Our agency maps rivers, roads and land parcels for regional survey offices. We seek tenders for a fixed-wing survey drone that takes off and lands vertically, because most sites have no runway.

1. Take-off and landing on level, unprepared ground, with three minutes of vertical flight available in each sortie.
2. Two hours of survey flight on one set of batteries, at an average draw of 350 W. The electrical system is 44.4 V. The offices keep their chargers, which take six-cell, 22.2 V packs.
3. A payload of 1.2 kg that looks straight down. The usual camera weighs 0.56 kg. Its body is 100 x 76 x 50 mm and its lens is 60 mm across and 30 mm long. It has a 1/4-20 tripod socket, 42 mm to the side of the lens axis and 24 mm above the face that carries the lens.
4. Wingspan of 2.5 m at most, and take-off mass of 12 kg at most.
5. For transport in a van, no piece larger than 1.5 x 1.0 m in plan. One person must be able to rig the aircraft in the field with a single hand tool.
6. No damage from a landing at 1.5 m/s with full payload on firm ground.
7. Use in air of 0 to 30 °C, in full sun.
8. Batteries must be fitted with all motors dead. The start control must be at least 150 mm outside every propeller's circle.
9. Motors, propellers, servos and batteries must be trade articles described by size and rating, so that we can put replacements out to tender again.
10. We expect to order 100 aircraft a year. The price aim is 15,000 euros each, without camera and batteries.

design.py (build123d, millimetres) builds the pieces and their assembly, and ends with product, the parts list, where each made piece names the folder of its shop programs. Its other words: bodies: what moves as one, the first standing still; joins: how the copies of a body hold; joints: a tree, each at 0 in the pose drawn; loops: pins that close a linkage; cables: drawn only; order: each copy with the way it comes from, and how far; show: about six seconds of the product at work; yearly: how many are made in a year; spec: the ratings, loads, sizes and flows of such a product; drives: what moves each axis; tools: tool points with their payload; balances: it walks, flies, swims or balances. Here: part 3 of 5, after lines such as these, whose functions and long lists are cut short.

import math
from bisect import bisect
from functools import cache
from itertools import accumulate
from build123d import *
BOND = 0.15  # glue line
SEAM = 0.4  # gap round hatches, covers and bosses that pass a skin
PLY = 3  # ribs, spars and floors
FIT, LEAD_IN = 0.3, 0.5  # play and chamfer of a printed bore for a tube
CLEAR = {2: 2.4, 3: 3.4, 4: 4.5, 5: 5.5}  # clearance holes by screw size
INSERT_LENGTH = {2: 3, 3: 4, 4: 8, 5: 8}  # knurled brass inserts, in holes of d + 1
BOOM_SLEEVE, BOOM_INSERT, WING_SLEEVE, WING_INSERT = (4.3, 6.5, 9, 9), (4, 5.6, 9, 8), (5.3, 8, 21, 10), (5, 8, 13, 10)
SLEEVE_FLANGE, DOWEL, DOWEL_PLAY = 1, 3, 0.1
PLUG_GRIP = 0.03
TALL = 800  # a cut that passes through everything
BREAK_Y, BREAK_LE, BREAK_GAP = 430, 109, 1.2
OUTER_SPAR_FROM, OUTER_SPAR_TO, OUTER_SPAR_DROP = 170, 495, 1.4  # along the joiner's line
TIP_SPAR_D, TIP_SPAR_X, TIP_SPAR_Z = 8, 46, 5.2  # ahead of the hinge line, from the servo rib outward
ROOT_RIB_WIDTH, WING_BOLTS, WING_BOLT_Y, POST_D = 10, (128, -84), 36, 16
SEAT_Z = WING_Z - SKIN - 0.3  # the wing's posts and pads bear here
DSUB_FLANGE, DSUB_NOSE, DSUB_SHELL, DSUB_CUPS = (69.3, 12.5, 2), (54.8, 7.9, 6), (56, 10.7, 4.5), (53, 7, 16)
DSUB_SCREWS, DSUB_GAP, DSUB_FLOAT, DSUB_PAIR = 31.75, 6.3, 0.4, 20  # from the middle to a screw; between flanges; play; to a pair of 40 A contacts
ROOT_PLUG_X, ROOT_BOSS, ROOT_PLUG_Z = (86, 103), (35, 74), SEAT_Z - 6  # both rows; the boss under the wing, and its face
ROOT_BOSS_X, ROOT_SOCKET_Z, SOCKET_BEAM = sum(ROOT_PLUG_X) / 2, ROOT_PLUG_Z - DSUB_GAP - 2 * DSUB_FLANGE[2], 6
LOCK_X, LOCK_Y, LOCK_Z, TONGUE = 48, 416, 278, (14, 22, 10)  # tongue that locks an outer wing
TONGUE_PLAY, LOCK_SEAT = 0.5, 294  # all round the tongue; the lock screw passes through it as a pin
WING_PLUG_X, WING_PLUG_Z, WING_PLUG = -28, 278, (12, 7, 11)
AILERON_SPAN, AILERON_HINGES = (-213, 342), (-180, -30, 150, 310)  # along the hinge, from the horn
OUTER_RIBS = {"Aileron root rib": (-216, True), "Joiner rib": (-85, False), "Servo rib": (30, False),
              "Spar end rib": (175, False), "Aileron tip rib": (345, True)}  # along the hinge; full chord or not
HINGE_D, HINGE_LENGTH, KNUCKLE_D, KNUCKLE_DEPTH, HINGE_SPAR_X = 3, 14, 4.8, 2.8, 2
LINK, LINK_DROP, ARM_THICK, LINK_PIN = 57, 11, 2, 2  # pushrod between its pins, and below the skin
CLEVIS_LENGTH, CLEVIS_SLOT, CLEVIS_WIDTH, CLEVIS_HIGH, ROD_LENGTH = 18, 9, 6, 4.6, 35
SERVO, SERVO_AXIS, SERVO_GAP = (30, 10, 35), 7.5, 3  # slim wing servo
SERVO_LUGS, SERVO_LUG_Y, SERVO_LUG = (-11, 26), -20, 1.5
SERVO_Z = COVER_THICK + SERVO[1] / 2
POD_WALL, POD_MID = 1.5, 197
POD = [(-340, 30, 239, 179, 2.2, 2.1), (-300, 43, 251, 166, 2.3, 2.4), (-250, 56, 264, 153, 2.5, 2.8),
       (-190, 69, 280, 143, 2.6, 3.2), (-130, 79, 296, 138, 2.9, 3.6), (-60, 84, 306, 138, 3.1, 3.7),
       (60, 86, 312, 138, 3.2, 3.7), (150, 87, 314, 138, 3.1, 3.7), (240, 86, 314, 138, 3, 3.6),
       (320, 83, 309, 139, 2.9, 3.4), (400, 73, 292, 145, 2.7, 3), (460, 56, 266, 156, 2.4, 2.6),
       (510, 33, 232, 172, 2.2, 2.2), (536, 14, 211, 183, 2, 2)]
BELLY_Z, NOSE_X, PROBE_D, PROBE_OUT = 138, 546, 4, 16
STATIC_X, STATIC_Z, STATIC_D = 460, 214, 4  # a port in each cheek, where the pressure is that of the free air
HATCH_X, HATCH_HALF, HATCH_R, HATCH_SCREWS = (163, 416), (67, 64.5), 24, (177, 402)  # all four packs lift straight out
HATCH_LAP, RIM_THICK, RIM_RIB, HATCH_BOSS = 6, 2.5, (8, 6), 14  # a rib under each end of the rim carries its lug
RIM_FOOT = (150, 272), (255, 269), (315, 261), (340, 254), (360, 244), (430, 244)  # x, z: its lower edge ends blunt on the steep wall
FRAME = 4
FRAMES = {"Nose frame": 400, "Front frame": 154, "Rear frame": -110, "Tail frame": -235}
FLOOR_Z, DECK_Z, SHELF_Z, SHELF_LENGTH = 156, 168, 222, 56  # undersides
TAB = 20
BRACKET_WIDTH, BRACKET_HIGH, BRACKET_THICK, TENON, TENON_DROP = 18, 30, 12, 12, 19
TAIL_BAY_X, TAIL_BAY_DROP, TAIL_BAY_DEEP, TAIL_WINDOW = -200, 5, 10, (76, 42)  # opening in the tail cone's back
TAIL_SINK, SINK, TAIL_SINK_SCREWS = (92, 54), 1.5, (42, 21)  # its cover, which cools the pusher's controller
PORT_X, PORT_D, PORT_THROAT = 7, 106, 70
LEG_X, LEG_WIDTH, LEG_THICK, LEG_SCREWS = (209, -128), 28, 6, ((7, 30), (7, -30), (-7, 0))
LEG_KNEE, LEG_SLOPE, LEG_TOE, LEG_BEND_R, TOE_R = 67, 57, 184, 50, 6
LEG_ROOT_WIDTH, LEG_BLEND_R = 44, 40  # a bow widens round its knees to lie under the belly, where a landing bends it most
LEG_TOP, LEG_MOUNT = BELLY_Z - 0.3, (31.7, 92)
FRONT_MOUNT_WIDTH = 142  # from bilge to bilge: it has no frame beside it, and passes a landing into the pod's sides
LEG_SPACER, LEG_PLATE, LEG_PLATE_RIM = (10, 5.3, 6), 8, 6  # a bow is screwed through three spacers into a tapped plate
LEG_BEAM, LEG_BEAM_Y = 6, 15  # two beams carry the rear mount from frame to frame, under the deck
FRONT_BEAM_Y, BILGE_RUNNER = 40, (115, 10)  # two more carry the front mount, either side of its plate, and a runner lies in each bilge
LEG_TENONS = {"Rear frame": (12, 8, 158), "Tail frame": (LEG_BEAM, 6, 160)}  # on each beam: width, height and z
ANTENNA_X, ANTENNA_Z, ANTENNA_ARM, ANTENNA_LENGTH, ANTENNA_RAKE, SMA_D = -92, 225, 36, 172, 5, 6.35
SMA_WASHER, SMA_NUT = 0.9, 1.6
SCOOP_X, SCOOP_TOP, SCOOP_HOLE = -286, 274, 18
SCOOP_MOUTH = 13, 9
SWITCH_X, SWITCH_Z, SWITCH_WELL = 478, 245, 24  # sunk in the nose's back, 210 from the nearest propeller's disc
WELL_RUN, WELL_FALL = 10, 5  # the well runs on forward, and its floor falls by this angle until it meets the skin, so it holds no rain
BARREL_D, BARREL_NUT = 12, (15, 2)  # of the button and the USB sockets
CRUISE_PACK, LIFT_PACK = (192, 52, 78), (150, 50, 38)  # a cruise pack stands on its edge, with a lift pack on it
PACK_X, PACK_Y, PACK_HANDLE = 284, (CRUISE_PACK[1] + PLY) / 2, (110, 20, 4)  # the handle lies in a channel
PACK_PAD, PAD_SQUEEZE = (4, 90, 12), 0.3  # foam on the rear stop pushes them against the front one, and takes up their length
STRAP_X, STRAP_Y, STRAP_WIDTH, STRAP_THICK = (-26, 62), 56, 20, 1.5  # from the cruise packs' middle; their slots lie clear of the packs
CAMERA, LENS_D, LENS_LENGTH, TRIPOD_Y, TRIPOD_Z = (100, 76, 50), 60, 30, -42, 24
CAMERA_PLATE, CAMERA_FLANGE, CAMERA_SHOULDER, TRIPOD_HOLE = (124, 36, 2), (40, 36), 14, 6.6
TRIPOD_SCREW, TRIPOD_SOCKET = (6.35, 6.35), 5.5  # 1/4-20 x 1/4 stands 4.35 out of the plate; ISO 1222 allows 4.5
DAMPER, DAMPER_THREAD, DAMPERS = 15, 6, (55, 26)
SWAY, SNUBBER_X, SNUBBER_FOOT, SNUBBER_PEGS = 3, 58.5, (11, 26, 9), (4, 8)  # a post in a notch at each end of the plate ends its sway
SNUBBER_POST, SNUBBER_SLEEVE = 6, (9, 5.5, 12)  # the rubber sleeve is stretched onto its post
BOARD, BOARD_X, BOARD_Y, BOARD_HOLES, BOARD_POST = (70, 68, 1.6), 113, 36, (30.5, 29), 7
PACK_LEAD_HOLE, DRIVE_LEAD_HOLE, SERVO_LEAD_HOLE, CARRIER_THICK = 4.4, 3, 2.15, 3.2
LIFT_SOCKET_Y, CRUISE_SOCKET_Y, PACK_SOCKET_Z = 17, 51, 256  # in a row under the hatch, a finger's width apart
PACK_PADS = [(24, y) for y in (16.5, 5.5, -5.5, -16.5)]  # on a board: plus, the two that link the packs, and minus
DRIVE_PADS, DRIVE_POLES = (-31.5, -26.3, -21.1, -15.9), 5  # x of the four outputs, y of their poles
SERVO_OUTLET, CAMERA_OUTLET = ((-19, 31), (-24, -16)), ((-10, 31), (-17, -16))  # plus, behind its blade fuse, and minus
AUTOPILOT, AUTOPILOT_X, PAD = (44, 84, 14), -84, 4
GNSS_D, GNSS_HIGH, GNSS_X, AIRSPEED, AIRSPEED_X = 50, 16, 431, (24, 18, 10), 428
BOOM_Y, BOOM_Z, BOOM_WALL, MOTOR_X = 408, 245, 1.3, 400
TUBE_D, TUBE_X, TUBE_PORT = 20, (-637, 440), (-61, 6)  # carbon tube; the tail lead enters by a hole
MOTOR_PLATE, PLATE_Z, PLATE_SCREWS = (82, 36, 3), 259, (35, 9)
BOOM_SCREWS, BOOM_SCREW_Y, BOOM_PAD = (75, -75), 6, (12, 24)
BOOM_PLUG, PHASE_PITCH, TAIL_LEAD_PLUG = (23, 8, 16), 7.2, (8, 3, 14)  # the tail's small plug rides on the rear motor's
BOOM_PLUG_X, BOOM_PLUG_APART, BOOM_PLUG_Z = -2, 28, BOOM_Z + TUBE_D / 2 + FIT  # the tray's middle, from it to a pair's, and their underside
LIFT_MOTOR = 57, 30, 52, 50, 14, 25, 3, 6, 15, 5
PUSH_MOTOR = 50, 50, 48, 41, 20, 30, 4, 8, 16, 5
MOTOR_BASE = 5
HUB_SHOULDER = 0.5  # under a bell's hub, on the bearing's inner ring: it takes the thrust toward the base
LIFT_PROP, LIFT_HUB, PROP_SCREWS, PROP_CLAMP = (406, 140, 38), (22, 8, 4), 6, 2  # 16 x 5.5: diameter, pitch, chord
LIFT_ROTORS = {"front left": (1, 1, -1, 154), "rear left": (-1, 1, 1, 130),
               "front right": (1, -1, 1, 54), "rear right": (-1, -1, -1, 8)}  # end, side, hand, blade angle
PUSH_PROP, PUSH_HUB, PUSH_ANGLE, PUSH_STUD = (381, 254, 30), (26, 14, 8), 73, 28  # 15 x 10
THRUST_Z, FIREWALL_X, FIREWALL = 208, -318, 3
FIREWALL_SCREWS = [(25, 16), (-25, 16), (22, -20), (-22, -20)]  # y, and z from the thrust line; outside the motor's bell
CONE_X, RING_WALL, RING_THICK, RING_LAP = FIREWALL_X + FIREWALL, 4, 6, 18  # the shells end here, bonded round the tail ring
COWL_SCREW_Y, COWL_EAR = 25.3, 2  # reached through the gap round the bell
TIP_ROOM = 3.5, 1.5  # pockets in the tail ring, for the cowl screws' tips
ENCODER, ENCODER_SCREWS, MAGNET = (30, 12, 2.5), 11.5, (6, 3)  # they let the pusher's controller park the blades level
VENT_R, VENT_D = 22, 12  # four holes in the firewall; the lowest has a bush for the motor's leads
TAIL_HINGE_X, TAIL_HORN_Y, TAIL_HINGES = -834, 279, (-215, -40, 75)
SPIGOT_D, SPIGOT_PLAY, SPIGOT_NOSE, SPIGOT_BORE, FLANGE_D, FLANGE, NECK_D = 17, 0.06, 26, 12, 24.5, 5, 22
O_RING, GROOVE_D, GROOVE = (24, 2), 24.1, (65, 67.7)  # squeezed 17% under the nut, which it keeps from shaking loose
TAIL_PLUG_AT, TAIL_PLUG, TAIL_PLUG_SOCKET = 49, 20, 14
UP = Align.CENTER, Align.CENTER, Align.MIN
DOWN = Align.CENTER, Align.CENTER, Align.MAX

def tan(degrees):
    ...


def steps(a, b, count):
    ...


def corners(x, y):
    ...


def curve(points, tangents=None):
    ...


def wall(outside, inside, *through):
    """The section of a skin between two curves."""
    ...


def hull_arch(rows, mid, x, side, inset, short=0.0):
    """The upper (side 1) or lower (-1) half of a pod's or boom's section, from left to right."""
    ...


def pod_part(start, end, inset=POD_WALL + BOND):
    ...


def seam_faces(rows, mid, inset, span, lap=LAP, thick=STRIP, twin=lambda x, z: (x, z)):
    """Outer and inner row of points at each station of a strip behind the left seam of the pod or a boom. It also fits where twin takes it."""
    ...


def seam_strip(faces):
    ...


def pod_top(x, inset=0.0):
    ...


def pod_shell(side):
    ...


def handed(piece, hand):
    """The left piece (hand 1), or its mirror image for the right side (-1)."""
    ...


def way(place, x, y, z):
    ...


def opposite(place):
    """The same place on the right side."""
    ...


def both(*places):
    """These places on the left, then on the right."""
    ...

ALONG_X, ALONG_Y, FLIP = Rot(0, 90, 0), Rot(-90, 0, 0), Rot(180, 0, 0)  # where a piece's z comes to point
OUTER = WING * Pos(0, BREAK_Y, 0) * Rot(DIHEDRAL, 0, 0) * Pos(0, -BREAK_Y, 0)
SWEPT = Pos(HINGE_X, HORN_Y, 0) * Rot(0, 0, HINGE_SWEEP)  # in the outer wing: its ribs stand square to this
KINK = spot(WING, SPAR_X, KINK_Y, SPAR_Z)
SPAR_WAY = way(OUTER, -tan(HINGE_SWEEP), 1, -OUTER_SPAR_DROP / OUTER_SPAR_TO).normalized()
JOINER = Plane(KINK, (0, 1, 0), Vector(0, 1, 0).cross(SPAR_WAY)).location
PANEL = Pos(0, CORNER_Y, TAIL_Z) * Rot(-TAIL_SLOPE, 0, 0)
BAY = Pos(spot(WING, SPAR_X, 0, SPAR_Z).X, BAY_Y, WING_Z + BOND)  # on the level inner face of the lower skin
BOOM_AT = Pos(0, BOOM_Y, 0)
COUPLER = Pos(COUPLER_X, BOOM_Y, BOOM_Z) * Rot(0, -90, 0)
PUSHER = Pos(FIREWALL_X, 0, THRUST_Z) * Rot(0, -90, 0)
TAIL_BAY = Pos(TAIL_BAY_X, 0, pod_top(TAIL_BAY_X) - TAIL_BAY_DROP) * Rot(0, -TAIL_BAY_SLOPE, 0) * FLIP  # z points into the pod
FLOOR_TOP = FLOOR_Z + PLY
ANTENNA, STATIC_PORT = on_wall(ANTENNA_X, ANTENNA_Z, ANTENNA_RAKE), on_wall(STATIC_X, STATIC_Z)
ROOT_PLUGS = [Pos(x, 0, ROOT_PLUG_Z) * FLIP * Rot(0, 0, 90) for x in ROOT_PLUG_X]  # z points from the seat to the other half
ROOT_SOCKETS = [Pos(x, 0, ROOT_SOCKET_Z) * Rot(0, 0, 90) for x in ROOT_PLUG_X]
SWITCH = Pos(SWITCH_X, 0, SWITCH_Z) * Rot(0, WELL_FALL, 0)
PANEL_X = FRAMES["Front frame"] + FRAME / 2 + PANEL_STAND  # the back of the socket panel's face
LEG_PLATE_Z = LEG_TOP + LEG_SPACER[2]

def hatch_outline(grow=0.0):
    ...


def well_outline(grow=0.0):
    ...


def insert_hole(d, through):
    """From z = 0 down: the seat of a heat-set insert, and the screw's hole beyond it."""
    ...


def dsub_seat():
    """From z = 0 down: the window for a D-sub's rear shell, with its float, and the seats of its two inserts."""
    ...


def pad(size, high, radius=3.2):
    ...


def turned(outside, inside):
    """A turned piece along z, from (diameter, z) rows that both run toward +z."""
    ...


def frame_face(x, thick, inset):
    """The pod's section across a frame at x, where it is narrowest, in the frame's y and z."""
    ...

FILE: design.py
def make_firewall():
    """Takes the motor on the bench, and is then screwed to the tail ring from behind."""
    with BuildPart() as plate:
        with BuildSketch(Plane.YZ.offset(FIREWALL_X)):
            add(frame_face(FIREWALL_X + FIREWALL / 2, FIREWALL, POD_WALL + FIT))
            with Locations((0, THRUST_Z)):
                Circle(7, mode=Mode.SUBTRACT)
                with PolarLocations(PUSH_MOTOR[5] / 2, 4, 45):  # four M4 on a 30 circle
                    Circle(CLEAR[4] / 2, mode=Mode.SUBTRACT)
                with PolarLocations(VENT_R, 4):
                    Circle(VENT_D / 2, mode=Mode.SUBTRACT)
                with Locations(*FIREWALL_SCREWS):
                    Circle(CLEAR[3] / 2, mode=Mode.SUBTRACT)
            for y, z in ((ENCODER_SCREWS, THRUST_Z), (COWL_SCREW_Y, POD_MID)):
                with Locations((y, z), (-y, z)):
                    Circle(1, mode=Mode.SUBTRACT)  # tapped M2
        extrude(amount=FIREWALL)
    return plate.part


def make_tail_ring():
    """Bonded into the end of the cone by a long collar; two struts back the seam and lead the thrust to the tail frame."""
    inset, front = POD_WALL + BOND, CONE_X + RING_LAP
    strut = seam_strip(seam_faces(POD, POD_MID, inset + 0.05, (CONE_X + 2, FRAMES["Tail frame"] - FRAME / 2 - BOND), thick=RING_THICK))
    with BuildPart() as ring:
        add(pod_part(CONE_X, front))
        add(pod_part(CONE_X + RING_THICK, front + 1, inset + RING_WALL), mode=Mode.SUBTRACT)
        add([handed(strut, hand) for hand in (1, -1)])
        with BuildSketch(Plane.YZ.offset(CONE_X)):
            with Locations((0, THRUST_Z)):
                Circle(VENT_R)
                with PolarLocations(VENT_R, 4):
                    Circle(VENT_D / 2 + 1.5)
        extrude(amount=RING_THICK, mode=Mode.SUBTRACT)
        with Locations(*(Pos(CONE_X, y, THRUST_Z + z) * ALONG_X * FLIP for y, z in FIREWALL_SCREWS)):
            add(insert_hole(3, RING_THICK), mode=Mode.SUBTRACT)
        with Locations(*(Pos(CONE_X, y, POD_MID) * ALONG_X for y in (COWL_SCREW_Y, -COWL_SCREW_Y))):
            Cylinder(TIP_ROOM[0] / 2, TIP_ROOM[1], align=UP, mode=Mode.SUBTRACT)
    return ring.part

def make_motor_cowl():
    """The cone's last length. It comes off to bare the firewall's screws."""
    rear, front = POD[0][0], CONE_X - SEAM
    with BuildPart() as ears:
        with BuildSketch(Plane.YZ.offset(FIREWALL_X)):
            with Locations((COWL_SCREW_Y + 5, POD_MID), (-COWL_SCREW_Y - 5, POD_MID)):
                SlotOverall(17, 7)
            with Locations((COWL_SCREW_Y, POD_MID), (-COWL_SCREW_Y, POD_MID)):
                Circle(CLEAR[2] / 2, mode=Mode.SUBTRACT)
            with Locations((0, THRUST_Z)):
                Circle(PUSH_MOTOR[0] / 2 + FIT, mode=Mode.SUBTRACT)
        extrude(amount=-COWL_EAR)
        add(pod_part(rear, front, POD_WALL / 2), mode=Mode.INTERSECT)
    with BuildPart() as cowl:
        add(pod_part(rear, front, 0))
        add(pod_part(rear - 1, front + 1, POD_WALL), mode=Mode.SUBTRACT)
        add(ears.part)
    return cowl.part


def make_wing_bracket():
    """Tenoned and bonded into a frame at +x; the origin is the wing bolt's seat. Its insert goes in from below."""
    reach = FRAMES["Front frame"] - FRAME / 2 - WING_BOLTS[0] - BOND
    with BuildPart() as bracket:
        with BuildSketch(Plane.XZ):
            Polygon((-POST_D / 2, 0), (-POST_D / 2, -BRACKET_THICK), (reach - 4, -BRACKET_HIGH), (reach, -BRACKET_HIGH), (reach, 0), align=None)
        extrude(amount=BRACKET_WIDTH / 2, both=True)
        with Locations((reach - 4, 0, -BRACKET_THICK)):
            Box(60, BRACKET_WIDTH - 5, 40, align=(Align.MAX, Align.CENTER, Align.MAX), mode=Mode.SUBTRACT)
        with Locations((reach, 0, -TENON_DROP)):
            Box(FRAME, TENON, TENON, align=(Align.MIN, Align.CENTER, Align.CENTER))
        Cylinder(WING_INSERT[1] / 2, BRACKET_THICK, align=DOWN, mode=Mode.SUBTRACT)
    return bracket.part


def make_socket_bracket():
    """Both front wing brackets, whose cheeks run aft to a beam that holds the wing's two sockets true to the bolts."""
    rear, side, low = ROOT_BOSS_X - ROOT_BOSS[0] / 2, WING_BOLT_Y + BRACKET_WIDTH / 2, ROOT_SOCKET_Z - SOCKET_BEAM
    with BuildPart() as bracket:
        with Locations((ROOT_BOSS_X, 0, ROOT_SOCKET_Z)):
            Box(ROOT_BOSS[0], 2 * side, SOCKET_BEAM, align=DOWN)
        with Locations(*ROOT_SOCKETS):
            add(dsub_seat(), mode=Mode.SUBTRACT)
        for thick, front in ((6, WING_BOLTS[0] - POST_D / 2 + 2), (2.5, FRAMES["Front frame"] - FRAME)):
            with BuildSketch(Plane.XZ):
                Polygon((rear, low), (front, low), (front, SEAT_Z - 1), (rear + ROOT_BOSS[0], SEAT_Z - 1), (rear, ROOT_SOCKET_Z + 2), align=None)
            cheek = extrude(amount=thick / 2, both=True, mode=Mode.PRIVATE)
            with GridLocations(0, 2 * side - thick, 1, 2):
                add(cheek)
        with Locations(*((WING_BOLTS[0], hand * WING_BOLT_Y, SEAT_Z) for hand in (1, -1))):
            add(make_wing_bracket())
    return bracket.part


def leg_beams():
    """From the rear frame to the tail frame, between belly and deck: their tenons take a landing's moment as a couple, 125 apart."""
    front, rear = FRAMES["Rear frame"] - FRAME / 2 - BOND, FRAMES["Tail frame"] + FRAME / 2 + BOND
    with BuildPart() as beams:
        with BuildSketch(Plane.XY.offset(DECK_Z - BOND)):
            with Locations((front, 0)), GridLocations(0, 2 * LEG_BEAM_Y, 1, 2):
                Rectangle(front - rear, LEG_BEAM, align=(Align.MAX, Align.CENTER))
                Rectangle(LEG_TENONS["Rear frame"][0], LEG_TENONS["Rear frame"][0], align=(Align.MAX, Align.CENTER))
        extrude(amount=BELLY_Z - DECK_Z)
        for name, (wide, high, z) in LEG_TENONS.items():
            with Locations((FRAMES[name] + math.copysign(1, front + rear - 2 * FRAMES[name]), 0, z)), GridLocations(0, 2 * LEG_BEAM_Y, 1, 2):
                Box(FRAME + 2 - 2 * BOND, wide, high)
    return beams.part


def front_beams():
    """From the front frame to the nose frame, between belly and floor: they take the moment of feet that drag, and the runners spread it on the skin."""
    rear, front = FRAMES["Front frame"] + FRAME / 2 + BOND, FRAMES["Nose frame"] - FRAME / 2 - BOND
    with BuildPart() as beams:
        with BuildSketch(Plane.XY.offset(FLOOR_Z - BOND)):
            for size, apart in (((front - rear, LEG_BEAM), 2 * FRONT_BEAM_Y), (BILGE_RUNNER, FRONT_MOUNT_WIDTH - BILGE_RUNNER[1])):
                with Locations((rear, 0)), GridLocations(0, apart, 1, 2):
                    Rectangle(*size, align=(Align.MIN, Align.CENTER))
        extrude(amount=BELLY_Z - FLOOR_Z)
        with Locations(*((PACK_X + x, 0, FLOOR_Z) for x in STRAP_X)):
            Box(STRAP_WIDTH + 2, 2 * STRAP_Y, PLY, align=DOWN, mode=Mode.SUBTRACT)  # the straps' way
    return beams.part


def make_leg_mount(x):
    """Spreads a leg bow's load over the belly and the floor or beams above. The leg's plate slides in from the pod's middle, and the spacers lock it."""
    length, wide = LEG_MOUNT
    (reach, span), _, _ = LEG_SCREWS
    rear = x < 0
    with BuildPart() as mount:
        with Locations((x, 0, FLOOR_Z - BOND)):
            Box(length, wide if rear else FRONT_MOUNT_WIDTH, 30, align=DOWN)
        add(leg_beams() if rear else front_beams())
        add(pod_part(FRAMES["Tail frame"] - FRAME, x + 24) if rear else pod_part(FRAMES["Front frame"], FRAMES["Nose frame"]), mode=Mode.INTERSECT)
        with Locations((x - math.copysign(length / 2 - reach - LEG_PLATE_RIM - BOND, x), 0, LEG_PLATE_Z - BOND)):
            Box(length, 2 * (span + LEG_PLATE_RIM + BOND), LEG_PLATE + 2 * BOND, align=UP, mode=Mode.SUBTRACT)
        with Locations(*((x + dx, y, LEG_PLATE_Z) for dx, y in LEG_SCREWS)):
            Cylinder((LEG_SPACER[0] + FIT) / 2, TALL, align=DOWN, mode=Mode.SUBTRACT)
            Cylinder(CLEAR[5] / 2, TALL, mode=Mode.SUBTRACT)
    return mount.part


def make_leg_plate():
    with BuildPart() as plate:
        with BuildSketch():
            Polygon(*LEG_SCREWS[::-1], align=None)
            offset(amount=LEG_PLATE_RIM)
            with Locations(*LEG_SCREWS):
                Circle(2.5, mode=Mode.SUBTRACT)  # tapped M5
        extrude(amount=LEG_PLATE)
    return plate.part


def leg_corners():
    """(y, z) of the bow's underside, from the middle to a toe, without its bends."""
    under = LEG_TOP - LEG_THICK
    return [(0, under), (LEG_KNEE, under), (LEG_KNEE + under / tan(LEG_SLOPE), 0), (LEG_TOE, 0)]


def make_leg_bow():
    """A leaf spring: the feet slide apart as it takes up a landing."""
    _, knee, ankle, toe = leg_corners()
    over, inner, outer = LEG_THICK * tan(LEG_SLOPE / 2), LEG_BEND_R, LEG_BEND_R + LEG_THICK
    wide, narrow, chord = LEG_ROOT_WIDTH / 2, LEG_WIDTH / 2, (inner + outer) * math.sin(math.radians(LEG_SLOPE / 2))
    knee_chord = Plane((0, knee[0] - inner * tan(LEG_SLOPE / 2), LEG_TOP - LEG_THICK / 2), (1, 0, 0), (0, tan(LEG_SLOPE / 2), 1))
    upper = [(toe[0], LEG_THICK), (ankle[0] + over, LEG_THICK), (knee[0] + over, LEG_TOP)]
    right = [knee, ankle, toe, *upper]
    with BuildPart() as bow:
        with BuildSketch(Plane.YZ) as strip:
            Polygon(*right, *((-y, z) for y, z in right[::-1]), align=None)
            for (y, z), r in ((knee, inner), (upper[2], outer), (ankle, outer), (upper[1], inner)):
                fillet([v for v in strip.vertices() if math.dist((abs(v.X), v.Y), (y, z)) < 0.01], r)
        extrude(amount=wide, both=True)
        with BuildSketch(knee_chord) as taper:
            Polygon((wide, 0), (2 * wide, 0), (2 * wide, TALL), (narrow, TALL), (narrow, chord), align=None)
            fillet([v for v in taper.vertices() if abs(v.Y - chord) < 0.01], LEG_BLEND_R)
            mirror(about=Plane.YZ)
        waste = extrude(amount=TALL, both=True, mode=Mode.PRIVATE)
        add([waste, mirror(waste, Plane.XZ, mode=Mode.PRIVATE)], mode=Mode.SUBTRACT)
        fillet([e for e in bow.edges().filter_by(Axis.Z) if abs(e.center().Y) > LEG_TOE - 0.01], TOE_R)
        with Locations(*((x, y, LEG_TOP) for x, y in LEG_SCREWS)):
            Cylinder(CLEAR[5] / 2, 20, mode=Mode.SUBTRACT)
    return bow.part


def make_port_rim():
    """Lines the camera port and funnels up to the lens."""
    r, low, neck, top = PORT_D / 2, BELLY_Z - 2, BELLY_Z + 10, FLOOR_Z - 0.5
    with BuildPart() as rim:
        with BuildSketch(Plane.XZ):
            Polygon((r - 2, low), (r, low), (r, neck), (PORT_THROAT / 2 + 2, top), (PORT_THROAT / 2, top - 1), (r - 2, neck - 1), align=None)
        revolve(axis=Axis.Z)
        add(pod_part(PORT_X - 70, PORT_X + 70, 0).moved(Pos(-PORT_X, 0, 0)), mode=Mode.INTERSECT)
        flange = turned([(PORT_D + 10, low), (PORT_D + 10, neck - 1)], [(PORT_D - 1, low), (PORT_D - 1, neck - 1)])
        add(flange & pod_part(PORT_X - 70, PORT_X + 70).moved(Pos(-PORT_X, 0, 0)))
    return rim.part


def make_camera_plate():
    length, edge, t = CAMERA_PLATE
    with BuildPart() as plate:
        with BuildSketch(Plane.YZ) as angle:
            Polygon((edge, 0), (edge, t), (TRIPOD_Y, t), (TRIPOD_Y, CAMERA_FLANGE[1]), (TRIPOD_Y - t, CAMERA_FLANGE[1]), (TRIPOD_Y - t, 0), align=None)
            fillet(angle.vertices().sort_by_distance((TRIPOD_Y, t, 0))[0], t)
            fillet(angle.vertices().sort_by_distance((TRIPOD_Y - t, 0, 0))[0], 2 * t)
        extrude(amount=length / 2, both=True)
        with BuildSketch(Plane.XZ):
            for hand in (1, -1):
                Polygon((hand * length / 2, CAMERA_SHOULDER), (hand * length / 2, CAMERA_FLANGE[1]), (hand * CAMERA_FLANGE[0] / 2, CAMERA_FLANGE[1]), align=None)
            with Locations((0, t + TRIPOD_Z)):
                Circle(TRIPOD_HOLE / 2)  # 1/4-20 tripod screw
        extrude(amount=TALL, both=True, mode=Mode.SUBTRACT)
        Cylinder(LENS_D / 2 + 1, 3 * t, mode=Mode.SUBTRACT)
        with Locations(*corners(*DAMPERS)):
            Cylinder(CLEAR[4] / 2, 3 * t, mode=Mode.SUBTRACT)
        extrude(snubber_notches(), t, mode=Mode.SUBTRACT)
    return plate.part


def snubber_notches():
    with BuildSketch() as notches:
        with GridLocations(2 * SNUBBER_X + TAB, 0, 2, 1):
            SlotCenterToCenter(TAB, SNUBBER_SLEEVE[0] + 2 * SWAY)
    return notches.sketch


def make_snubber():
    """Pegged into the floor. Its post stops the camera plate before it can touch the autopilot or the lens its port; its foot is the stop in a hard landing."""
    (peg, apart), high = SNUBBER_PEGS, SNUBBER_FOOT[2]
    with BuildPart() as snubber:
        add(pad(SNUBBER_FOOT, high, 3))
        Cylinder(SNUBBER_POST / 2, high + SNUBBER_SLEEVE[2], align=UP)
        with GridLocations(0, 2 * apart, 1, 2):
            Cylinder(peg / 2, PLY - FIT, align=DOWN)
        ends = snubber.edges().group_by(Axis.Z)
        chamfer([*ends[0], *ends[-1]], LEAD_IN)
    return snubber.part


def make_board_carrier():
    with BuildPart() as carrier:
        with BuildSketch():
            with GridLocations(0, 2 * BOARD_Y, 1, 2):
                RectangleRounded(BOARD[0], 2 * BOARD_Y + 0.4, 1)
                RectangleRounded(BOARD[0] - 18, BOARD[1] - 18, 4, mode=Mode.SUBTRACT)
        extrude(amount=CARRIER_THICK)
        with GridLocations(0, 2 * BOARD_Y, 1, 2), Locations(*corners(*BOARD_HOLES)):
            Cylinder(4, BOARD_POST, align=UP)
            with Locations((0, 0, BOARD_POST)):
                add(insert_hole(3, BOARD_POST - 1), mode=Mode.SUBTRACT)
    return carrier.part


def make_power_board():
    with BuildPart() as board:
        with BuildSketch():
            RectangleRounded(*BOARD[:2], 3)
            with Locations(*corners(*BOARD_HOLES)):
                Circle(1.6, mode=Mode.SUBTRACT)
            with Locations(*PACK_PADS):
                Circle(PACK_LEAD_HOLE / 2, mode=Mode.SUBTRACT)
            with Locations(*((x, pole * DRIVE_POLES) for x in DRIVE_PADS for pole in (1, -1))):
                Circle(DRIVE_LEAD_HOLE / 2, mode=Mode.SUBTRACT)
            with Locations(*SERVO_OUTLET):
                Circle(SERVO_LEAD_HOLE / 2, mode=Mode.SUBTRACT)
        extrude(amount=BOARD[2])
    return board.part


def make_autopilot_pad():
    return pad(AUTOPILOT, PAD)


def hatch_seat(x):
    """Height at which a boss of the hatch bears on its rim."""
    return round(pod_top(x + HATCH_BOSS / 2) - 9)


def under_back(span, thick, inset=POD_WALL + BOND):
    """A layer of this thickness under the pod's back, 20 beyond each end of the span."""
    arches = [[hull_arch(POD, POD_MID, x, 1, inset + t) for t in (0, thick)] for x in steps(span[0] - 20, span[1] + 20, 16)]
    return Solid.make_loft([wall(*pair) for pair in arches])


def make_hatch_rim():
    """Bonded under the edge of the opening; the hatch lies on its ledge and is screwed to its two lugs."""
    with BuildPart() as rim:
        add(under_back(HATCH_X, RIM_THICK))
        extrude(hatch_outline(HATCH_LAP), TALL, mode=Mode.INTERSECT)
        for x, edge in zip(HATCH_SCREWS, HATCH_X):
            ends = sorted((edge, x + math.copysign(HATCH_BOSS / 2, x - edge)))
            block = Solid.make_box(ends[1] - ends[0], HATCH_BOSS, 40, Plane((ends[0], -HATCH_BOSS / 2, hatch_seat(x) - 9)))
            add(block & pod_part(x - 30, x + 30, POD_WALL + BOND + RIM_THICK / 2))
        for x in HATCH_SCREWS:
            with Locations((x, 0, hatch_seat(x))):
                add(insert_hole(4, 20), mode=Mode.SUBTRACT)
                Box(2 * (HATCH_SCREWS[0] - HATCH_X[0] - HATCH_LAP) - 1, HATCH_BOSS + 2, 40, align=UP, mode=Mode.SUBTRACT)
        add(under_back(HATCH_X, RIM_THICK + 1).moved(Pos(0, 0, 0.5)) & extrude(hatch_outline(-HATCH_LAP), TALL, mode=Mode.PRIVATE), mode=Mode.SUBTRACT)
        with BuildSketch(mode=Mode.PRIVATE) as ribs:
            add(hatch_outline(RIM_RIB[0] / 2))
            add(hatch_outline(-RIM_RIB[0] / 2), mode=Mode.SUBTRACT)
            with Locations((sum(HATCH_X) / 2, 0)):
                Rectangle(HATCH_X[1] - HATCH_X[0] - HATCH_R, TALL, mode=Mode.SUBTRACT)
        add(under_back(HATCH_X, RIM_RIB[1], POD_WALL + RIM_THICK - BOND) & extrude(ribs.sketch, TALL, mode=Mode.PRIVATE))
        with BuildSketch(Plane.XZ):
            Polygon(*RIM_FOOT, (RIM_FOOT[-1][0], TALL), (RIM_FOOT[0][0], TALL), align=None)
        extrude(amount=TALL, both=True, mode=Mode.INTERSECT)
    return rim.part


def make_hatch():
    """A piece of the pod's back, with a spine between its two screw bosses."""
    with BuildPart() as hatch:
        add(pod_shell(1))
        extrude(hatch_outline(), TALL, mode=Mode.INTERSECT)
        spine = Solid.make_box(HATCH_SCREWS[1] - HATCH_SCREWS[0], 2, TALL, Plane((HATCH_SCREWS[0], -1, 0)))
        add(under_back(HATCH_X, 5, POD_WALL / 2) & spine)
        for x in HATCH_SCREWS:
            add(pod_part(x - 20, x + 20, POD_WALL / 3) & Solid.make_cylinder(HATCH_BOSS / 2, 40, Plane((x, 0, hatch_seat(x)))))
            with Locations((x, 0, hatch_seat(x) + 4)):
                Cylinder(CLEAR[4] / 2, 40, mode=Mode.SUBTRACT)
                Cylinder(4.1, 40, align=UP, mode=Mode.SUBTRACT)
    return hatch.part


def make_tail_bay():
    """Bonded under the tail cone's opening: a flat seat for the cover, and the way to the pusher's plugs."""
    length, wide = TAIL_SINK
    with BuildPart() as bay:
        with Locations(TAIL_BAY * Pos(0, 0, -TAIL_BAY_DEEP)):
            add(pad((length + 18, wide + 12), 2 * TAIL_BAY_DEEP, 10))
        add(pod_part(TAIL_BAY_X - length, TAIL_BAY_X + length), mode=Mode.INTERSECT)
        with Locations(TAIL_BAY * FLIP):
            add(pad((length + 2 * SEAM, wide + 2 * SEAM), TALL, 4), mode=Mode.SUBTRACT)
            with Locations(*corners(*TAIL_SINK_SCREWS)):
                add(insert_hole(2, 6), mode=Mode.SUBTRACT)
        with Locations(TAIL_BAY):
            add(pad(TAIL_WINDOW, 2 * TAIL_BAY_DEEP, 8), mode=Mode.SUBTRACT)
    return bay.part


def make_air_scoop():
    foot = pod_top(SCOOP_X) - 14
    with BuildPart() as scoop:
        for z, length, wide in ((foot, 46, 30), (SCOOP_TOP, 26, 21)):
            with BuildSketch(Plane((SCOOP_X, 0, z))):
                SlotOverall(length, wide)
        loft()
        add(pod_part(SCOOP_X - 40, SCOOP_X + 40, -2 * BOND), mode=Mode.SUBTRACT)
        with Locations((SCOOP_X, 0, SCOOP_TOP - 2)):
            Cylinder(SCOOP_HOLE / 2 - BOND, SCOOP_TOP - foot - 9, align=DOWN)
            Cylinder(SCOOP_HOLE / 2 - 1.2, 40, align=DOWN, mode=Mode.SUBTRACT)
            Box(40, *SCOOP_MOUTH, align=(Align.MIN, Align.CENTER, Align.MAX), mode=Mode.SUBTRACT)
    return scoop.part


def make_switch_housing():
    """A well in the nose's back, bonded by its flange. Its sides guard the button from knocks, and it is open at the front."""
    with BuildPart() as housing:
        extrude(well_outline(-BOND), TALL)
        add(pod_part(SWITCH_X - 30, SWITCH_X + 30, 0), mode=Mode.INTERSECT)
        split(bisect_by=Plane(SWITCH).offset(-7))
        add(under_back((SWITCH_X, SWITCH_X + WELL_RUN), 1.5) & extrude(well_outline(6), TALL, mode=Mode.PRIVATE))
        with BuildSketch(Plane(SWITCH)):
            with Locations((2 * WELL_RUN, 0)):
                SlotCenterToCenter(4 * WELL_RUN, SWITCH_WELL - 4)
        extrude(amount=40, mode=Mode.SUBTRACT)
        with Locations(SWITCH * Pos(0, 0, -2)):
            Cylinder(BARREL_D / 2 + 0.1, 40, mode=Mode.SUBTRACT)
            Cylinder(SWITCH_WELL / 2 - 2, 20, align=DOWN, mode=Mode.SUBTRACT)  # room for the nut
    return housing.part


# ================================================================ bought
def make_tube(d, bore, length):
    """Carbon tube or rod, cut to length."""
    with BuildPart() as tube:
        Cylinder(d / 2, length, align=UP)
        if bore:
            Cylinder(bore / 2, length, align=UP, mode=Mode.SUBTRACT)
    return tube.part


def make_boom_tube():
    with BuildPart() as tube:
        with Locations(Pos(TUBE_X[0], 0, BOOM_Z) * ALONG_X):
            add(make_tube(TUBE_D, TUBE_D - 2, TUBE_X[1] - TUBE_X[0]))
        with Locations((TUBE_PORT[0], 0, BOOM_Z)):
            Cylinder(TUBE_PORT[1] / 2, TUBE_D, align=UP, mode=Mode.SUBTRACT)
        for places, side in (((MOTOR_X - PLATE_SCREWS[0], PLATE_SCREWS[0] - MOTOR_X), UP), (BOOM_SCREWS, DOWN)):
            with Locations(*((x, 0, BOOM_Z) for x in places)):
                Cylinder((DOWEL + DOWEL_PLAY) / 2, TUBE_D, align=side, mode=Mode.SUBTRACT)
    return tube.part


def make_motor_base(motor):
    _, high, base, _, _, circle, screw, shaft, bearing, width = motor
    with BuildPart() as part:
        with BuildSketch():
            Circle(base / 2)
            with PolarLocations(base * 0.37, 4):
                RectangleRounded(base * 0.18, base * 0.3, 2, mode=Mode.SUBTRACT)  # air and leads
            with PolarLocations(circle / 2, 4, 45):
                Circle(screw / 2, mode=Mode.SUBTRACT)
        extrude(amount=MOTOR_BASE + 1)
        Cylinder(bearing / 2 + 1.5, high - 7, align=UP)  # the bearing tube
        Cylinder(shaft / 2 + 2, high, align=UP, mode=Mode.SUBTRACT)
        Cylinder(bearing / 2, width + 2, align=UP, mode=Mode.SUBTRACT)
        with Locations((0, 0, high - 7 - width)):
            Cylinder(bearing / 2, width, align=UP, mode=Mode.SUBTRACT)
    return part.part


def make_motor_bearing(motor):
    shaft, bearing, width = motor[7:]
    with BuildPart() as part:
        add(make_tube(bearing, shaft + 0.06, width))
        for z, align in ((0, UP), (width, DOWN)):
            with Locations((0, 0, z)):
                add(make_tube(bearing - 2, shaft + 2, 0.4).moved(Pos(0, 0, -0.4 * (align == DOWN))), mode=Mode.SUBTRACT)  # shields
    return part.part


def make_motor_stator(motor):
    """Twelve wound teeth."""
    _, high, _, stator, stack, *_, bearing, _ = motor
    with BuildPart() as part:
        with Locations((0, 0, (MOTOR_BASE + high - 4) / 2)):
            Cylinder(stator / 2, stack)
            with PolarLocations(stator / 2, 12, 15):
                Box(stator * 0.45, 1.6, high, mode=Mode.SUBTRACT)
            with PolarLocations(stator * 0.38, 12):
                Box(stator * 0.17, stator * 0.13, stack + 4)
            Cylinder(bearing / 2 + 1.5, high, mode=Mode.SUBTRACT)
    return part.part


def make_motor_ring(motor):
    """The rotor's steel ring with its fourteen magnets."""
    bell, high, _, stator, stack, *_ = motor
    with BuildPart() as part:
        add(turned([(bell, MOTOR_BASE + 1.5), (bell, high - 7)], [(bell - 3, MOTOR_BASE + 1.5), (bell - 3, high - 7)]))
        with Locations((0, 0, (MOTOR_BASE + high - 4) / 2)), PolarLocations((stator + bell) / 4 - 0.2, 14):
            Box((bell - stator) / 2 - 1.4, stator * 0.16, stack)
    return part.part


def make_motor_bell(motor, pilot, stud):
    """The rotor's cap with its shaft, shoulder and clip, and the propeller's seat."""
    bell, high, *_, shaft, _, _ = motor
    with BuildPart() as part:
        add(turned([(bell, high - 7), (bell, high - 4.5), (bell - 7, high - 1), (22, high - 1), (22, high)],
                   [(bell - 3, high - 7), (bell - 3, high - 5), (bell - 8, high - 2.8), (18, high - 2.8), (18, high - 6.5), (0, high - 6.5), (0, high)]))
        with PolarLocations(bell * 0.32, 6, 30):
            add(pad((bell * 0.17, bell * 0.19), 5, 2).moved(Pos(0, 0, high - 5)), mode=Mode.SUBTRACT)
        with Locations((0, 0, 1)):
            Cylinder(shaft / 2, high - 2, align=UP)
            Cylinder(shaft / 2 + 1, 0.9, align=UP)
        with Locations((0, 0, high - 7)):
            Cylinder(shaft / 2 + 1, HUB_SHOULDER, align=UP)
        with Locations((0, 0, high)):
            Cylinder(pilot / 2, stud, align=UP)
            if motor is LIFT_MOTOR:
                with GridLocations(2 * PROP_SCREWS, 0, 2, 1):
                    Cylinder(1.5, 5.5, align=DOWN, mode=Mode.SUBTRACT)
    return part.part


def make_propeller(size, hub, hand, screws=False):
    """Two blades along x; hand 1 blows toward -z when it turns left about z."""
    (d, pitch, chord), (hub_d, high, bore) = size, hub
    rows = [(0.04, 0.33, 0), (0.09, 0.44, 0.15), (0.17, 0.68, 0.5), (0.28, 0.92, 0.85), (0.42, 1, 1), (0.58, 0.92, 1),
            (0.74, 0.75, 1), (0.87, 0.55, 1), (0.95, 0.36, 1), (1, 0.16, 1)]  # share of the radius, of the chord, of the twist
    sections = []
    for share, wide, twist in rows:
        angle = hand * twist * min(math.degrees(math.atan(pitch / (math.pi * d * share))), 40)
        half, thick = wide * chord / 2, high * (0.1 + 0.75 * (1 - share) ** 3)
        faces = [curve([(0, half * math.cos(a), side * thick / 2 * math.sin(a)) for a in steps(0, math.pi, 8)]) for side in (1, -1)]
        sections.append(Wire(faces).moved(Pos(share * d / 2, 0, high / 2) * Rot(angle, 0, 0)))
    with BuildPart() as propeller:
        Cylinder(hub_d / 2, high, rotation=(0, 0, 90), align=UP)
        with PolarLocations(0, 2):
            add(Solid.make_loft(sections))
        Cylinder(bore / 2 + 0.02, 3 * high, mode=Mode.SUBTRACT)
        if screws:
            with GridLocations(2 * PROP_SCREWS, 0, 2, 1):
                Cylinder(1.6, 3 * high, mode=Mode.SUBTRACT)
    return propeller.part


def make_servo():
    """The output turns about z, and the arm lies at z = 0."""
    length, thick, high = SERVO
    with BuildPart() as case:
        with Locations((length / 2 - SERVO_AXIS, 0, -SERVO_GAP - high)):
            add(pad((length, thick), high, 1))
        with Locations((sum(SERVO_LUGS) / 2, 0, SERVO_LUG_Y)):
            Box(SERVO_LUGS[1] - SERVO_LUGS[0] + 6, SERVO_LUG, 8)
        with Locations(*(Pos(x, 0, SERVO_LUG_Y) * ALONG_Y for x in SERVO_LUGS)):
            Cylinder(CLEAR[2] / 2, 3 * SERVO_LUG, mode=Mode.SUBTRACT)
        Cylinder(2.55, SERVO_GAP + 6, align=DOWN, mode=Mode.SUBTRACT)
    return case.part


def make_servo_arm():
    """The splined output with its arm, which points along x."""
    reach = SERVO_Z + LINK_DROP
    with BuildPart() as arm:
        with BuildSketch():
            Circle(3.5)
            SlotCenterPoint((reach / 2, 0), (reach, 0), 5)
            with Locations((reach, 0)):
                Circle(LINK_PIN / 2 + 0.05, mode=Mode.SUBTRACT)
        extrude(amount=ARM_THICK / 2, both=True)
        Cylinder(3.5, SERVO_GAP - 0.1, align=DOWN)
        Cylinder(2.5, SERVO_GAP + 5.9, align=DOWN)
    return arm.part


def make_clevis():
    """Its pin lies along y at the origin, and the rod comes from +x."""
    with BuildPart() as clevis:
        with BuildSketch(Plane.XZ):
            SlotCenterPoint((CLEVIS_SLOT / 2, 0), (CLEVIS_SLOT, 0), CLEVIS_HIGH)
            Circle(LINK_PIN / 2 - 0.025, mode=Mode.SUBTRACT)
        extrude(amount=CLEVIS_WIDTH / 2, both=True)
        with Locations(Pos(CLEVIS_LENGTH, 0, 0) * ALONG_X):
            Cylinder(CLEVIS_HIGH / 2 - 0.1, CLEVIS_LENGTH - CLEVIS_SLOT, align=DOWN)
            Cylinder(1, CLEVIS_LENGTH - CLEVIS_SLOT + 1, align=DOWN, mode=Mode.SUBTRACT)
        Box(2 * CLEVIS_SLOT - 0.4, ARM_THICK + 0.3, 10, mode=Mode.SUBTRACT)
    return clevis.part


def make_hinge_half(moving, play=0.0):
    """A pinned hinge point about y: the eye's shank points to +x, the fork's to -x."""
    with BuildPart() as half:
        with Locations(Pos((-1 if moving else 1) * (HINGE_LENGTH / 2 + 0.8), 0, 0) * ALONG_X):
            Cylinder(HINGE_D / 2, HINGE_LENGTH - 1.6)
        with BuildSketch(Plane.XZ):
            SlotCenterPoint((-1 if moving else 1, 0), (0, 0), 1.8)
        extrude(amount=1.3 + play if moving else 0.5, both=True)
        if moving:
            Box(3, 1.2 + 2 * play, 4, mode=Mode.SUBTRACT)
        with Locations(ALONG_Y):
            Cylinder(0.4 if moving else 0.45, 2 + 2 * play, mode=Mode.ADD if moving else Mode.SUBTRACT)
    return half.part


def make_unit(size, radius=2):
    """A pack, controller, radio or sensor in its case or sleeve."""
    with BuildPart() as unit:
        Box(*size, align=UP)
        fillet(unit.edges(), radius)
    return unit.part


def make_cruise_pack():
    """Its webbing handle lies flat in a channel, and pulls up."""
    length, wide, deep = PACK_HANDLE
    with BuildPart() as pack:
        add(make_unit(CRUISE_PACK, 3))
        with Locations((0, 0, CRUISE_PACK[2])):
            Box(length, wide + 16, deep, align=DOWN, mode=Mode.SUBTRACT)
            Box(length, wide, STRAP_THICK, align=DOWN)
    return pack.part


def make_pack_pad():
    with BuildPart() as foam:
        Box(*PACK_PAD, align=(Align.MIN, Align.CENTER, Align.MIN))
    return foam.part


def make_dsub(plug):
    """Its flange lies on z = 0 and floats on two bushes; the plug's shroud goes over the socket's nose."""
    length, wide, high = DSUB_NOSE
    with BuildPart() as half:
        add(pad(DSUB_FLANGE, DSUB_FLANGE[2], 1))
        with GridLocations(2 * DSUB_SCREWS, 0, 2, 1):
            Cylinder(1.1, 3 * DSUB_FLANGE[2], mode=Mode.SUBTRACT)
        for size in (DSUB_SHELL, DSUB_CUPS):
            add(pad(size, size[2], 2.4).moved(Pos(0, 0, -size[2])))
        with BuildSketch(Plane.XY.offset(DSUB_FLANGE[2])) as nose:
            Trapezoid(length + 1, wide, 80)
            fillet(nose.vertices(), 2.5)
            if plug:
                bore = offset(amount=0.1)
                offset(amount=0.5)
                add(bore, mode=Mode.SUBTRACT)
        extrude(amount=high)
        if not plug:
            chamfer(half.edges().group_by(Axis.Z)[-1], LEAD_IN)
    return half.part


def make_connector(size, plug, grip=0.0, wall=1.2):
    """The socket lies below z = 0, and the plug above it with its keyed nose in the socket; a chamfer leads it in."""
    length, wide, high = size
    with BuildPart() as half:
        Box(length, wide, high, align=UP if plug else DOWN)
        with BuildSketch():
            Trapezoid(length - 2 * wall + grip, wide - 2 * wall + grip, 75)
        extrude(amount=-high / 2, mode=Mode.ADD if plug else Mode.SUBTRACT)
        if plug:
            chamfer(half.edges().group_by(Axis.Z)[0], wall - 0.2)
    return half.part


def make_pack_socket(kind):
    """Its flange lies behind the panel, and has two M3 nuts moulded in."""
    body, _, flange, screws = kind
    with BuildPart() as socket:
        add(make_connector(body, False))
        with BuildSketch(Plane.XY.offset(-2 * FRAME)):
            SlotOverall(*flange[:2])
            with GridLocations(2 * screws, 0, 2, 1):
                Circle(1.5, mode=Mode.SUBTRACT)
        extrude(amount=-flange[2])
    return socket.part


def make_tail_connector(plug):
    """The plug's boot is pushed into the spigot. The socket hangs on a slack lead out of the boom, and is plugged on by hand."""
    grip = PLUG_GRIP * plug
    with BuildPart() as half:
        if plug:
            Cylinder((SPIGOT_BORE + grip) / 2, TAIL_PLUG, align=UP)
        else:
            Cylinder(SPIGOT_BORE / 2, TAIL_PLUG_SOCKET, align=DOWN)
        with BuildSketch():
            Circle((7 + grip) / 2)
            with Locations((2.5 + grip / 2, 0)):
                Rectangle(7, 7, align=(Align.MIN, Align.CENTER), mode=Mode.SUBTRACT)  # the key's flat
        extrude(amount=-8, mode=Mode.ADD if plug else Mode.SUBTRACT)
        if plug:
            chamfer(half.edges().group_by(Axis.Z)[0], 0.5)
    return half.part


def make_camera():
    """Its body lies on z = 0 with the lens below."""
    with BuildPart() as camera:
        with Locations((0, TRIPOD_Y + CAMERA[1] / 2, 0)):
            add(make_unit(CAMERA, 3))
        Cylinder(LENS_D / 2, LENS_LENGTH, align=DOWN)
        with Locations((0, 0, -LENS_LENGTH)):
            Cone(LENS_D / 2 - 4, LENS_D / 2 - 12, 4, align=UP, mode=Mode.SUBTRACT)
        with Locations(Pos(0, TRIPOD_Y, TRIPOD_Z) * ALONG_Y):
            Cylinder(TRIPOD_SCREW[0] / 2, TRIPOD_SOCKET, align=UP, mode=Mode.SUBTRACT)
    return camera.part


def make_damper():
    """Soft gel: four of 2 N/mm put the camera at 18 Hz, a fifth of the propellers' 100 Hz."""
    return turned([(DAMPER, 0), (DAMPER, 1.5), (DAMPER - 2, DAMPER / 2), (DAMPER, DAMPER - 1.5), (DAMPER, DAMPER)],
                  [(4, 0), (4, DAMPER_THREAD), (0, DAMPER_THREAD), (0, DAMPER - DAMPER_THREAD), (4, DAMPER - DAMPER_THREAD), (4, DAMPER)])

def make_strap():
    """Round all four packs and their floor."""
    flank, shoulder = PACK_Y + CRUISE_PACK[1] / 2, PLY + CRUISE_PACK[2]
    side = [(STRAP_Y, 0), (STRAP_Y, PLY), (flank, shoulder / 3), (flank, shoulder), (LIFT_PACK[1], shoulder + LIFT_PACK[2] / 2), (LIFT_PACK[1], shoulder + LIFT_PACK[2])]
    with BuildPart() as strap:
        with BuildSketch(Plane.YZ):
            inside = Polygon(*side, *((-y, z) for y, z in side[::-1]), align=None)
            offset(amount=STRAP_THICK)
            add(inside, mode=Mode.SUBTRACT)
        extrude(amount=STRAP_WIDTH / 2, both=True)
    return strap.part


def make_gnss():
    return turned([(GNSS_D, 0), (GNSS_D, GNSS_HIGH - 5), (GNSS_D - 10, GNSS_HIGH)], [(0, 0), (0, GNSS_HIGH)])


def make_probe():
    """A plain pitot tube: it takes the total pressure only."""
    return turned([(PROBE_D, -36), (PROBE_D, PROBE_OUT - 2), (2, PROBE_OUT)], [(1.2, -36), (1.2, PROBE_OUT)])


def make_static_port():
    """Flush with the skin, with its flange and the hose's nipple inside; z = 0 is the inner face of the wall."""
    return turned([(2.5, -8), (2.5, -1.2), (10, -1.2), (10, -0.2), (STATIC_D, -0.2), (STATIC_D, POD_WALL)], [(1, -8), (1, POD_WALL)])


def make_data_socket():
    """Its head lies on z = 0, and a rubber bung closes its mouth."""
    return turned([(BARREL_D, -14), (BARREL_D, 0), (15, 0), (15, 1), (11, 1.5), (10, 2.2)], [(0, -14), (0, 2.2)])


def make_encoder():
    """Lies on z = 0, with its chip over the magnet on the shaft's end."""
    with BuildPart() as encoder:
        with BuildSketch():
            RectangleRounded(*ENCODER[:2], 3)
            with GridLocations(2 * ENCODER_SCREWS, 0, 2, 1):
                Circle(CLEAR[2] / 2, mode=Mode.SUBTRACT)
        extrude(amount=ENCODER[2])
        Box(9, 5, ENCODER[2] + 4, align=UP)  # its lead's socket
    return encoder.part


def make_antenna_socket():
    """SMA bulkhead socket; z = 0 is the inner face of the wall."""
    with BuildPart() as socket:
        with BuildSketch(Plane.XY.offset(-BOND)):
            RegularPolygon(5.5, 6)
        extrude(amount=-2)
        Cylinder(SMA_D / 2, 20)
    return socket.part


def make_antenna_nut():
    with BuildPart() as nut:
        with BuildSketch():
            RegularPolygon(4, 6, major_radius=False)
            Circle(SMA_D / 2, mode=Mode.SUBTRACT)
        extrude(amount=SMA_NUT)
    return nut.part


def make_antenna():
    """Screws onto its socket along z, and hangs from its elbow along x."""
    with BuildPart() as antenna:
        add(turned([(9, 4.3), (10, 5.8), (10, ANTENNA_ARM)], [(SMA_D, 4.3), (SMA_D, 10), (0, 10), (0, ANTENNA_ARM)]))
        with Locations(Pos(0, 0, ANTENNA_ARM) * Rot(0, 90 + math.degrees(math.asin(way(ANTENNA, 0, 0, 1).Z)), 0)):
            add(turned([(7, -8), (12.5, -5), (12.5, 12), (11, 15), (6.5, ANTENNA_LENGTH - 2), (4, ANTENNA_LENGTH)], [(0, -8), (0, ANTENNA_LENGTH)]))
    return antenna.part


def make_button():
    return turned([(BARREL_D, -18), (BARREL_D, 0), (14, 0), (14, 1.2), (9, 1.6), (9, 3)], [(0, -18), (0, 3)])


def make_screw(d, length, head, high, dome):
    """Its head bears on z = 0; dome is the diameter of the head's top."""
    with BuildPart() as screw:
        add(turned([(0.78 * d, -length), (d, 0.12 * d - length), (d, 0), (head, 0), (head, high * (0.9 if dome > 0.8 * head else 0.25)),
                    *[((head + 0.4 * dome) / 1.4 + 0.1, 0.68 * high)] * (dome < 0.8 * head), (dome, high)], [(0, -length), (0, high)]))
        with BuildSketch(Plane.XY.offset(high)):
            RegularPolygon(0.32 * d, 6, major_radius=False)
        extrude(amount=-0.55 * high, mode=Mode.SUBTRACT)
    return screw.part


def make_button_screw(d, length):
    return make_screw(d, length, 1.9 * d, 0.55 * d, 0.9 * d)


def make_cap_screw(d, length):
    return make_screw(d, length, 1.5 * d + 1, d, 1.4 * d + 0.7)


def make_pan_screw(d, length):
    return make_screw(d, length, 2 * d, 0.8 * d, 1.2 * d)


def make_bush():
    return turned([(VENT_D - 0.1, 0), (VENT_D - 0.1, FIREWALL), (VENT_D + 2, FIREWALL), (VENT_D + 2, FIREWALL + 1.5)], [(VENT_D - 2, 0), (VENT_D - 2, FIREWALL + 1.5)])


def make_o_ring():
    with BuildPart() as ring:
        Torus(sum(O_RING) / 2, O_RING[1] / 2)
    return ring.part


def make_insert(d):
    return turned([(d + 1, -INSERT_LENGTH[d]), (d + 1, 0)], [(d, -INSERT_LENGTH[d]), (d, 0)])


def make_flanged_bush(size):
    """A bolt's sleeve or insert; its flange's outer face lies at z = 0."""
    bore, body, length, flange = size
    return turned([(body, -length), (body, -SLEEVE_FLANGE), (flange, -SLEEVE_FLANGE), (flange, 0)], [(bore, -length), (bore, 0)])


def make_dowel(length):
    with BuildPart() as dowel:
        Cylinder(DOWEL / 2, length, align=UP)
        chamfer(dowel.edges().filter_by(GeomType.CIRCLE), 0.3)
    return dowel.part


def make_lock_nut():
    with BuildPart() as nut:
        with BuildSketch():
            RegularPolygon(6.5, 6, major_radius=False)
        extrude(amount=6.8)
        Cylinder(6.1, 9.2, align=UP)
        Cylinder(4, 9.2, align=UP, mode=Mode.SUBTRACT)
    return nut.part


def make_jam_nut():
    with BuildPart() as nut:
        with BuildSketch():
            RegularPolygon(2, 6, major_radius=False)
        extrude(amount=1.6)
        add(turned([(3.9, 0), (4.8, 0.35), (4.8, 1.25), (3.9, 1.6)], [(2, 0), (2, 1.6)]), mode=Mode.INTERSECT)
    return nut.part


def make_threaded_rod():
    with BuildPart() as rod:
        Cylinder(1, ROD_LENGTH, align=DOWN)
        chamfer(rod.edges().filter_by(GeomType.CIRCLE), 0.24)
    return rod.part


# ================================================================ where the copies go: left ones first, then right ones
def on(places, *spots):
    return [place * there for place in places for there in spots]


def at(points, z=0.0):
    return [Pos(x, y, z) for x, y in points]


HALF_TURN, HERE = Rot(0, 0, 180), Location()
OUTERS, PANELS, BOOMS, COUPLERS, BAYS = both(OUTER), both(PANEL), both(BOOM_AT), both(COUPLER), both(BAY)
OUTER_SPAR = Plane(KINK + SPAR_WAY * OUTER_SPAR_FROM, z_dir=SPAR_WAY).location
TIP_SPAR_FROM, TIP_SPAR_TO = OUTER_RIBS["Servo rib"][0] - PLY, OUTER_RIBS["Aileron tip rib"][0] + 2 * PLY
TIP_SPARS = both(OUTER * SWEPT * Pos(TIP_SPAR_X, TIP_SPAR_FROM, TIP_SPAR_Z) * ALONG_Y)
POSTS = at([(x, hand * WING_BOLT_Y) for x in WING_BOLTS for hand in (1, -1)], SEAT_Z)
HARD_POINTS = on(BOOMS, *at([(x, hand * BOOM_SCREW_Y) for x in BOOM_SCREWS for hand in (1, -1)], SEAT_Z))
LOCKS = both(Pos(LOCK_X, LOCK_Y, LOCK_SEAT))
JOINERS = [JOINER, opposite(JOINER) * FLIP]
SADDLES = [boom * Pos(x, 0, 0) * turn for boom, turn in zip(BOOMS, (HERE, HALF_TURN)) for x in BOOM_SCREWS]
WING_PLUGS = both(Pos(WING_PLUG_X, BREAK_Y, WING_PLUG_Z) * ALONG_Y)
BOOM_PLUGS = both(*(Pos(BOOM_PLUG_X + end * BOOM_PLUG_APART, BOOM_Y, BOOM_PLUG_Z + BOOM_PLUG[1] / 2) * ALONG_X * Rot(0, 0, 90) for end in (1, -1)))
TAIL_LEAD_PLUGS = [Pos(0, 0, (BOOM_PLUG[1] + TAIL_LEAD_PLUG[1]) / 2) * place for place in BOOM_PLUGS[1::2]]
DSUB_SEATS = on([*ROOT_PLUGS, *ROOT_SOCKETS], *at([(DSUB_SCREWS, 0), (-DSUB_SCREWS, 0)]))
SEATS = [Pos(end * MOTOR_X, side * BOOM_Y, 0) * (HERE if end > 0 else HALF_TURN) for end, side, _, _ in LIFT_ROTORS.values()]
MOTORS = on(SEATS, Pos(0, 0, PLATE_Z + MOTOR_PLATE[2]))
BELLS = [Pos(motor.position) * Rot(0, 0, angle) for motor, (*_, angle) in zip(MOTORS, LIFT_ROTORS.values())]
PROPS = on(BELLS, Pos(0, 0, LIFT_MOTOR[1]))
PUSH_SEAT = PUSHER * Pos(0, 0, PUSH_MOTOR[1]) * Rot(0, 0, PUSH_ANGLE)
LEG_HOLES = at([(x + dx, y) for x in LEG_X for dx, y in LEG_SCREWS], LEG_TOP)
HATCH_SEATS = [Pos(x, 0, hatch_seat(x)) for x in HATCH_SCREWS]
DAMPER_FEET = on([Pos(PORT_X, 0, FLOOR_TOP)], *at(corners(*DAMPERS)))
BOARDS, PACKS = both(Pos(BOARD_X, BOARD_Y, FLOOR_TOP + BOARD_POST)), both(Pos(PACK_X, PACK_Y, FLOOR_TOP))
LIFT_SOCKETS, CRUISE_SOCKETS = ([Pos(PANEL_X + 2 * FRAME, hand * y, PACK_SOCKET_Z) * ALONG_X * turn for hand, turn in ((1, HERE), (-1, HALF_TURN))]
                                for y in (LIFT_SOCKET_Y, CRUISE_SOCKET_Y))  # plus above on the left and below on the right, so their fields cancel
FIREWALL_SEATS = [Pos(CONE_X, y, THRUST_Z + z) * ALONG_X * FLIP for y, z in FIREWALL_SCREWS]
ENCODER_AT = Pos(CONE_X, 0, THRUST_Z) * ALONG_X * Rot(0, 0, 90)
UPSIDE_DOWN = Pos(0, 0, 2 * POD_MID) * FLIP  # about the pod's seam
BOARD_SEATS, PROBE = on(BOARDS, *at(corners(*BOARD_HOLES))), Pos(NOSE_X, 0, POD_MID) * ALONG_X
TAIL_SINK_SEATS = on(on([TAIL_BAY], *at(corners(*TAIL_SINK_SCREWS))), FLIP)
DECK_TOP, SNUBBERS = DECK_Z + PLY, at([(PORT_X + end * SNUBBER_X, 0) for end in (1, -1)], FLOOR_TOP)
SURFACES = {"left aileron": AILERON_HINGES, "left ruddervator": TAIL_HINGES, "right aileron": AILERON_HINGES, "right ruddervator": TAIL_HINGES}
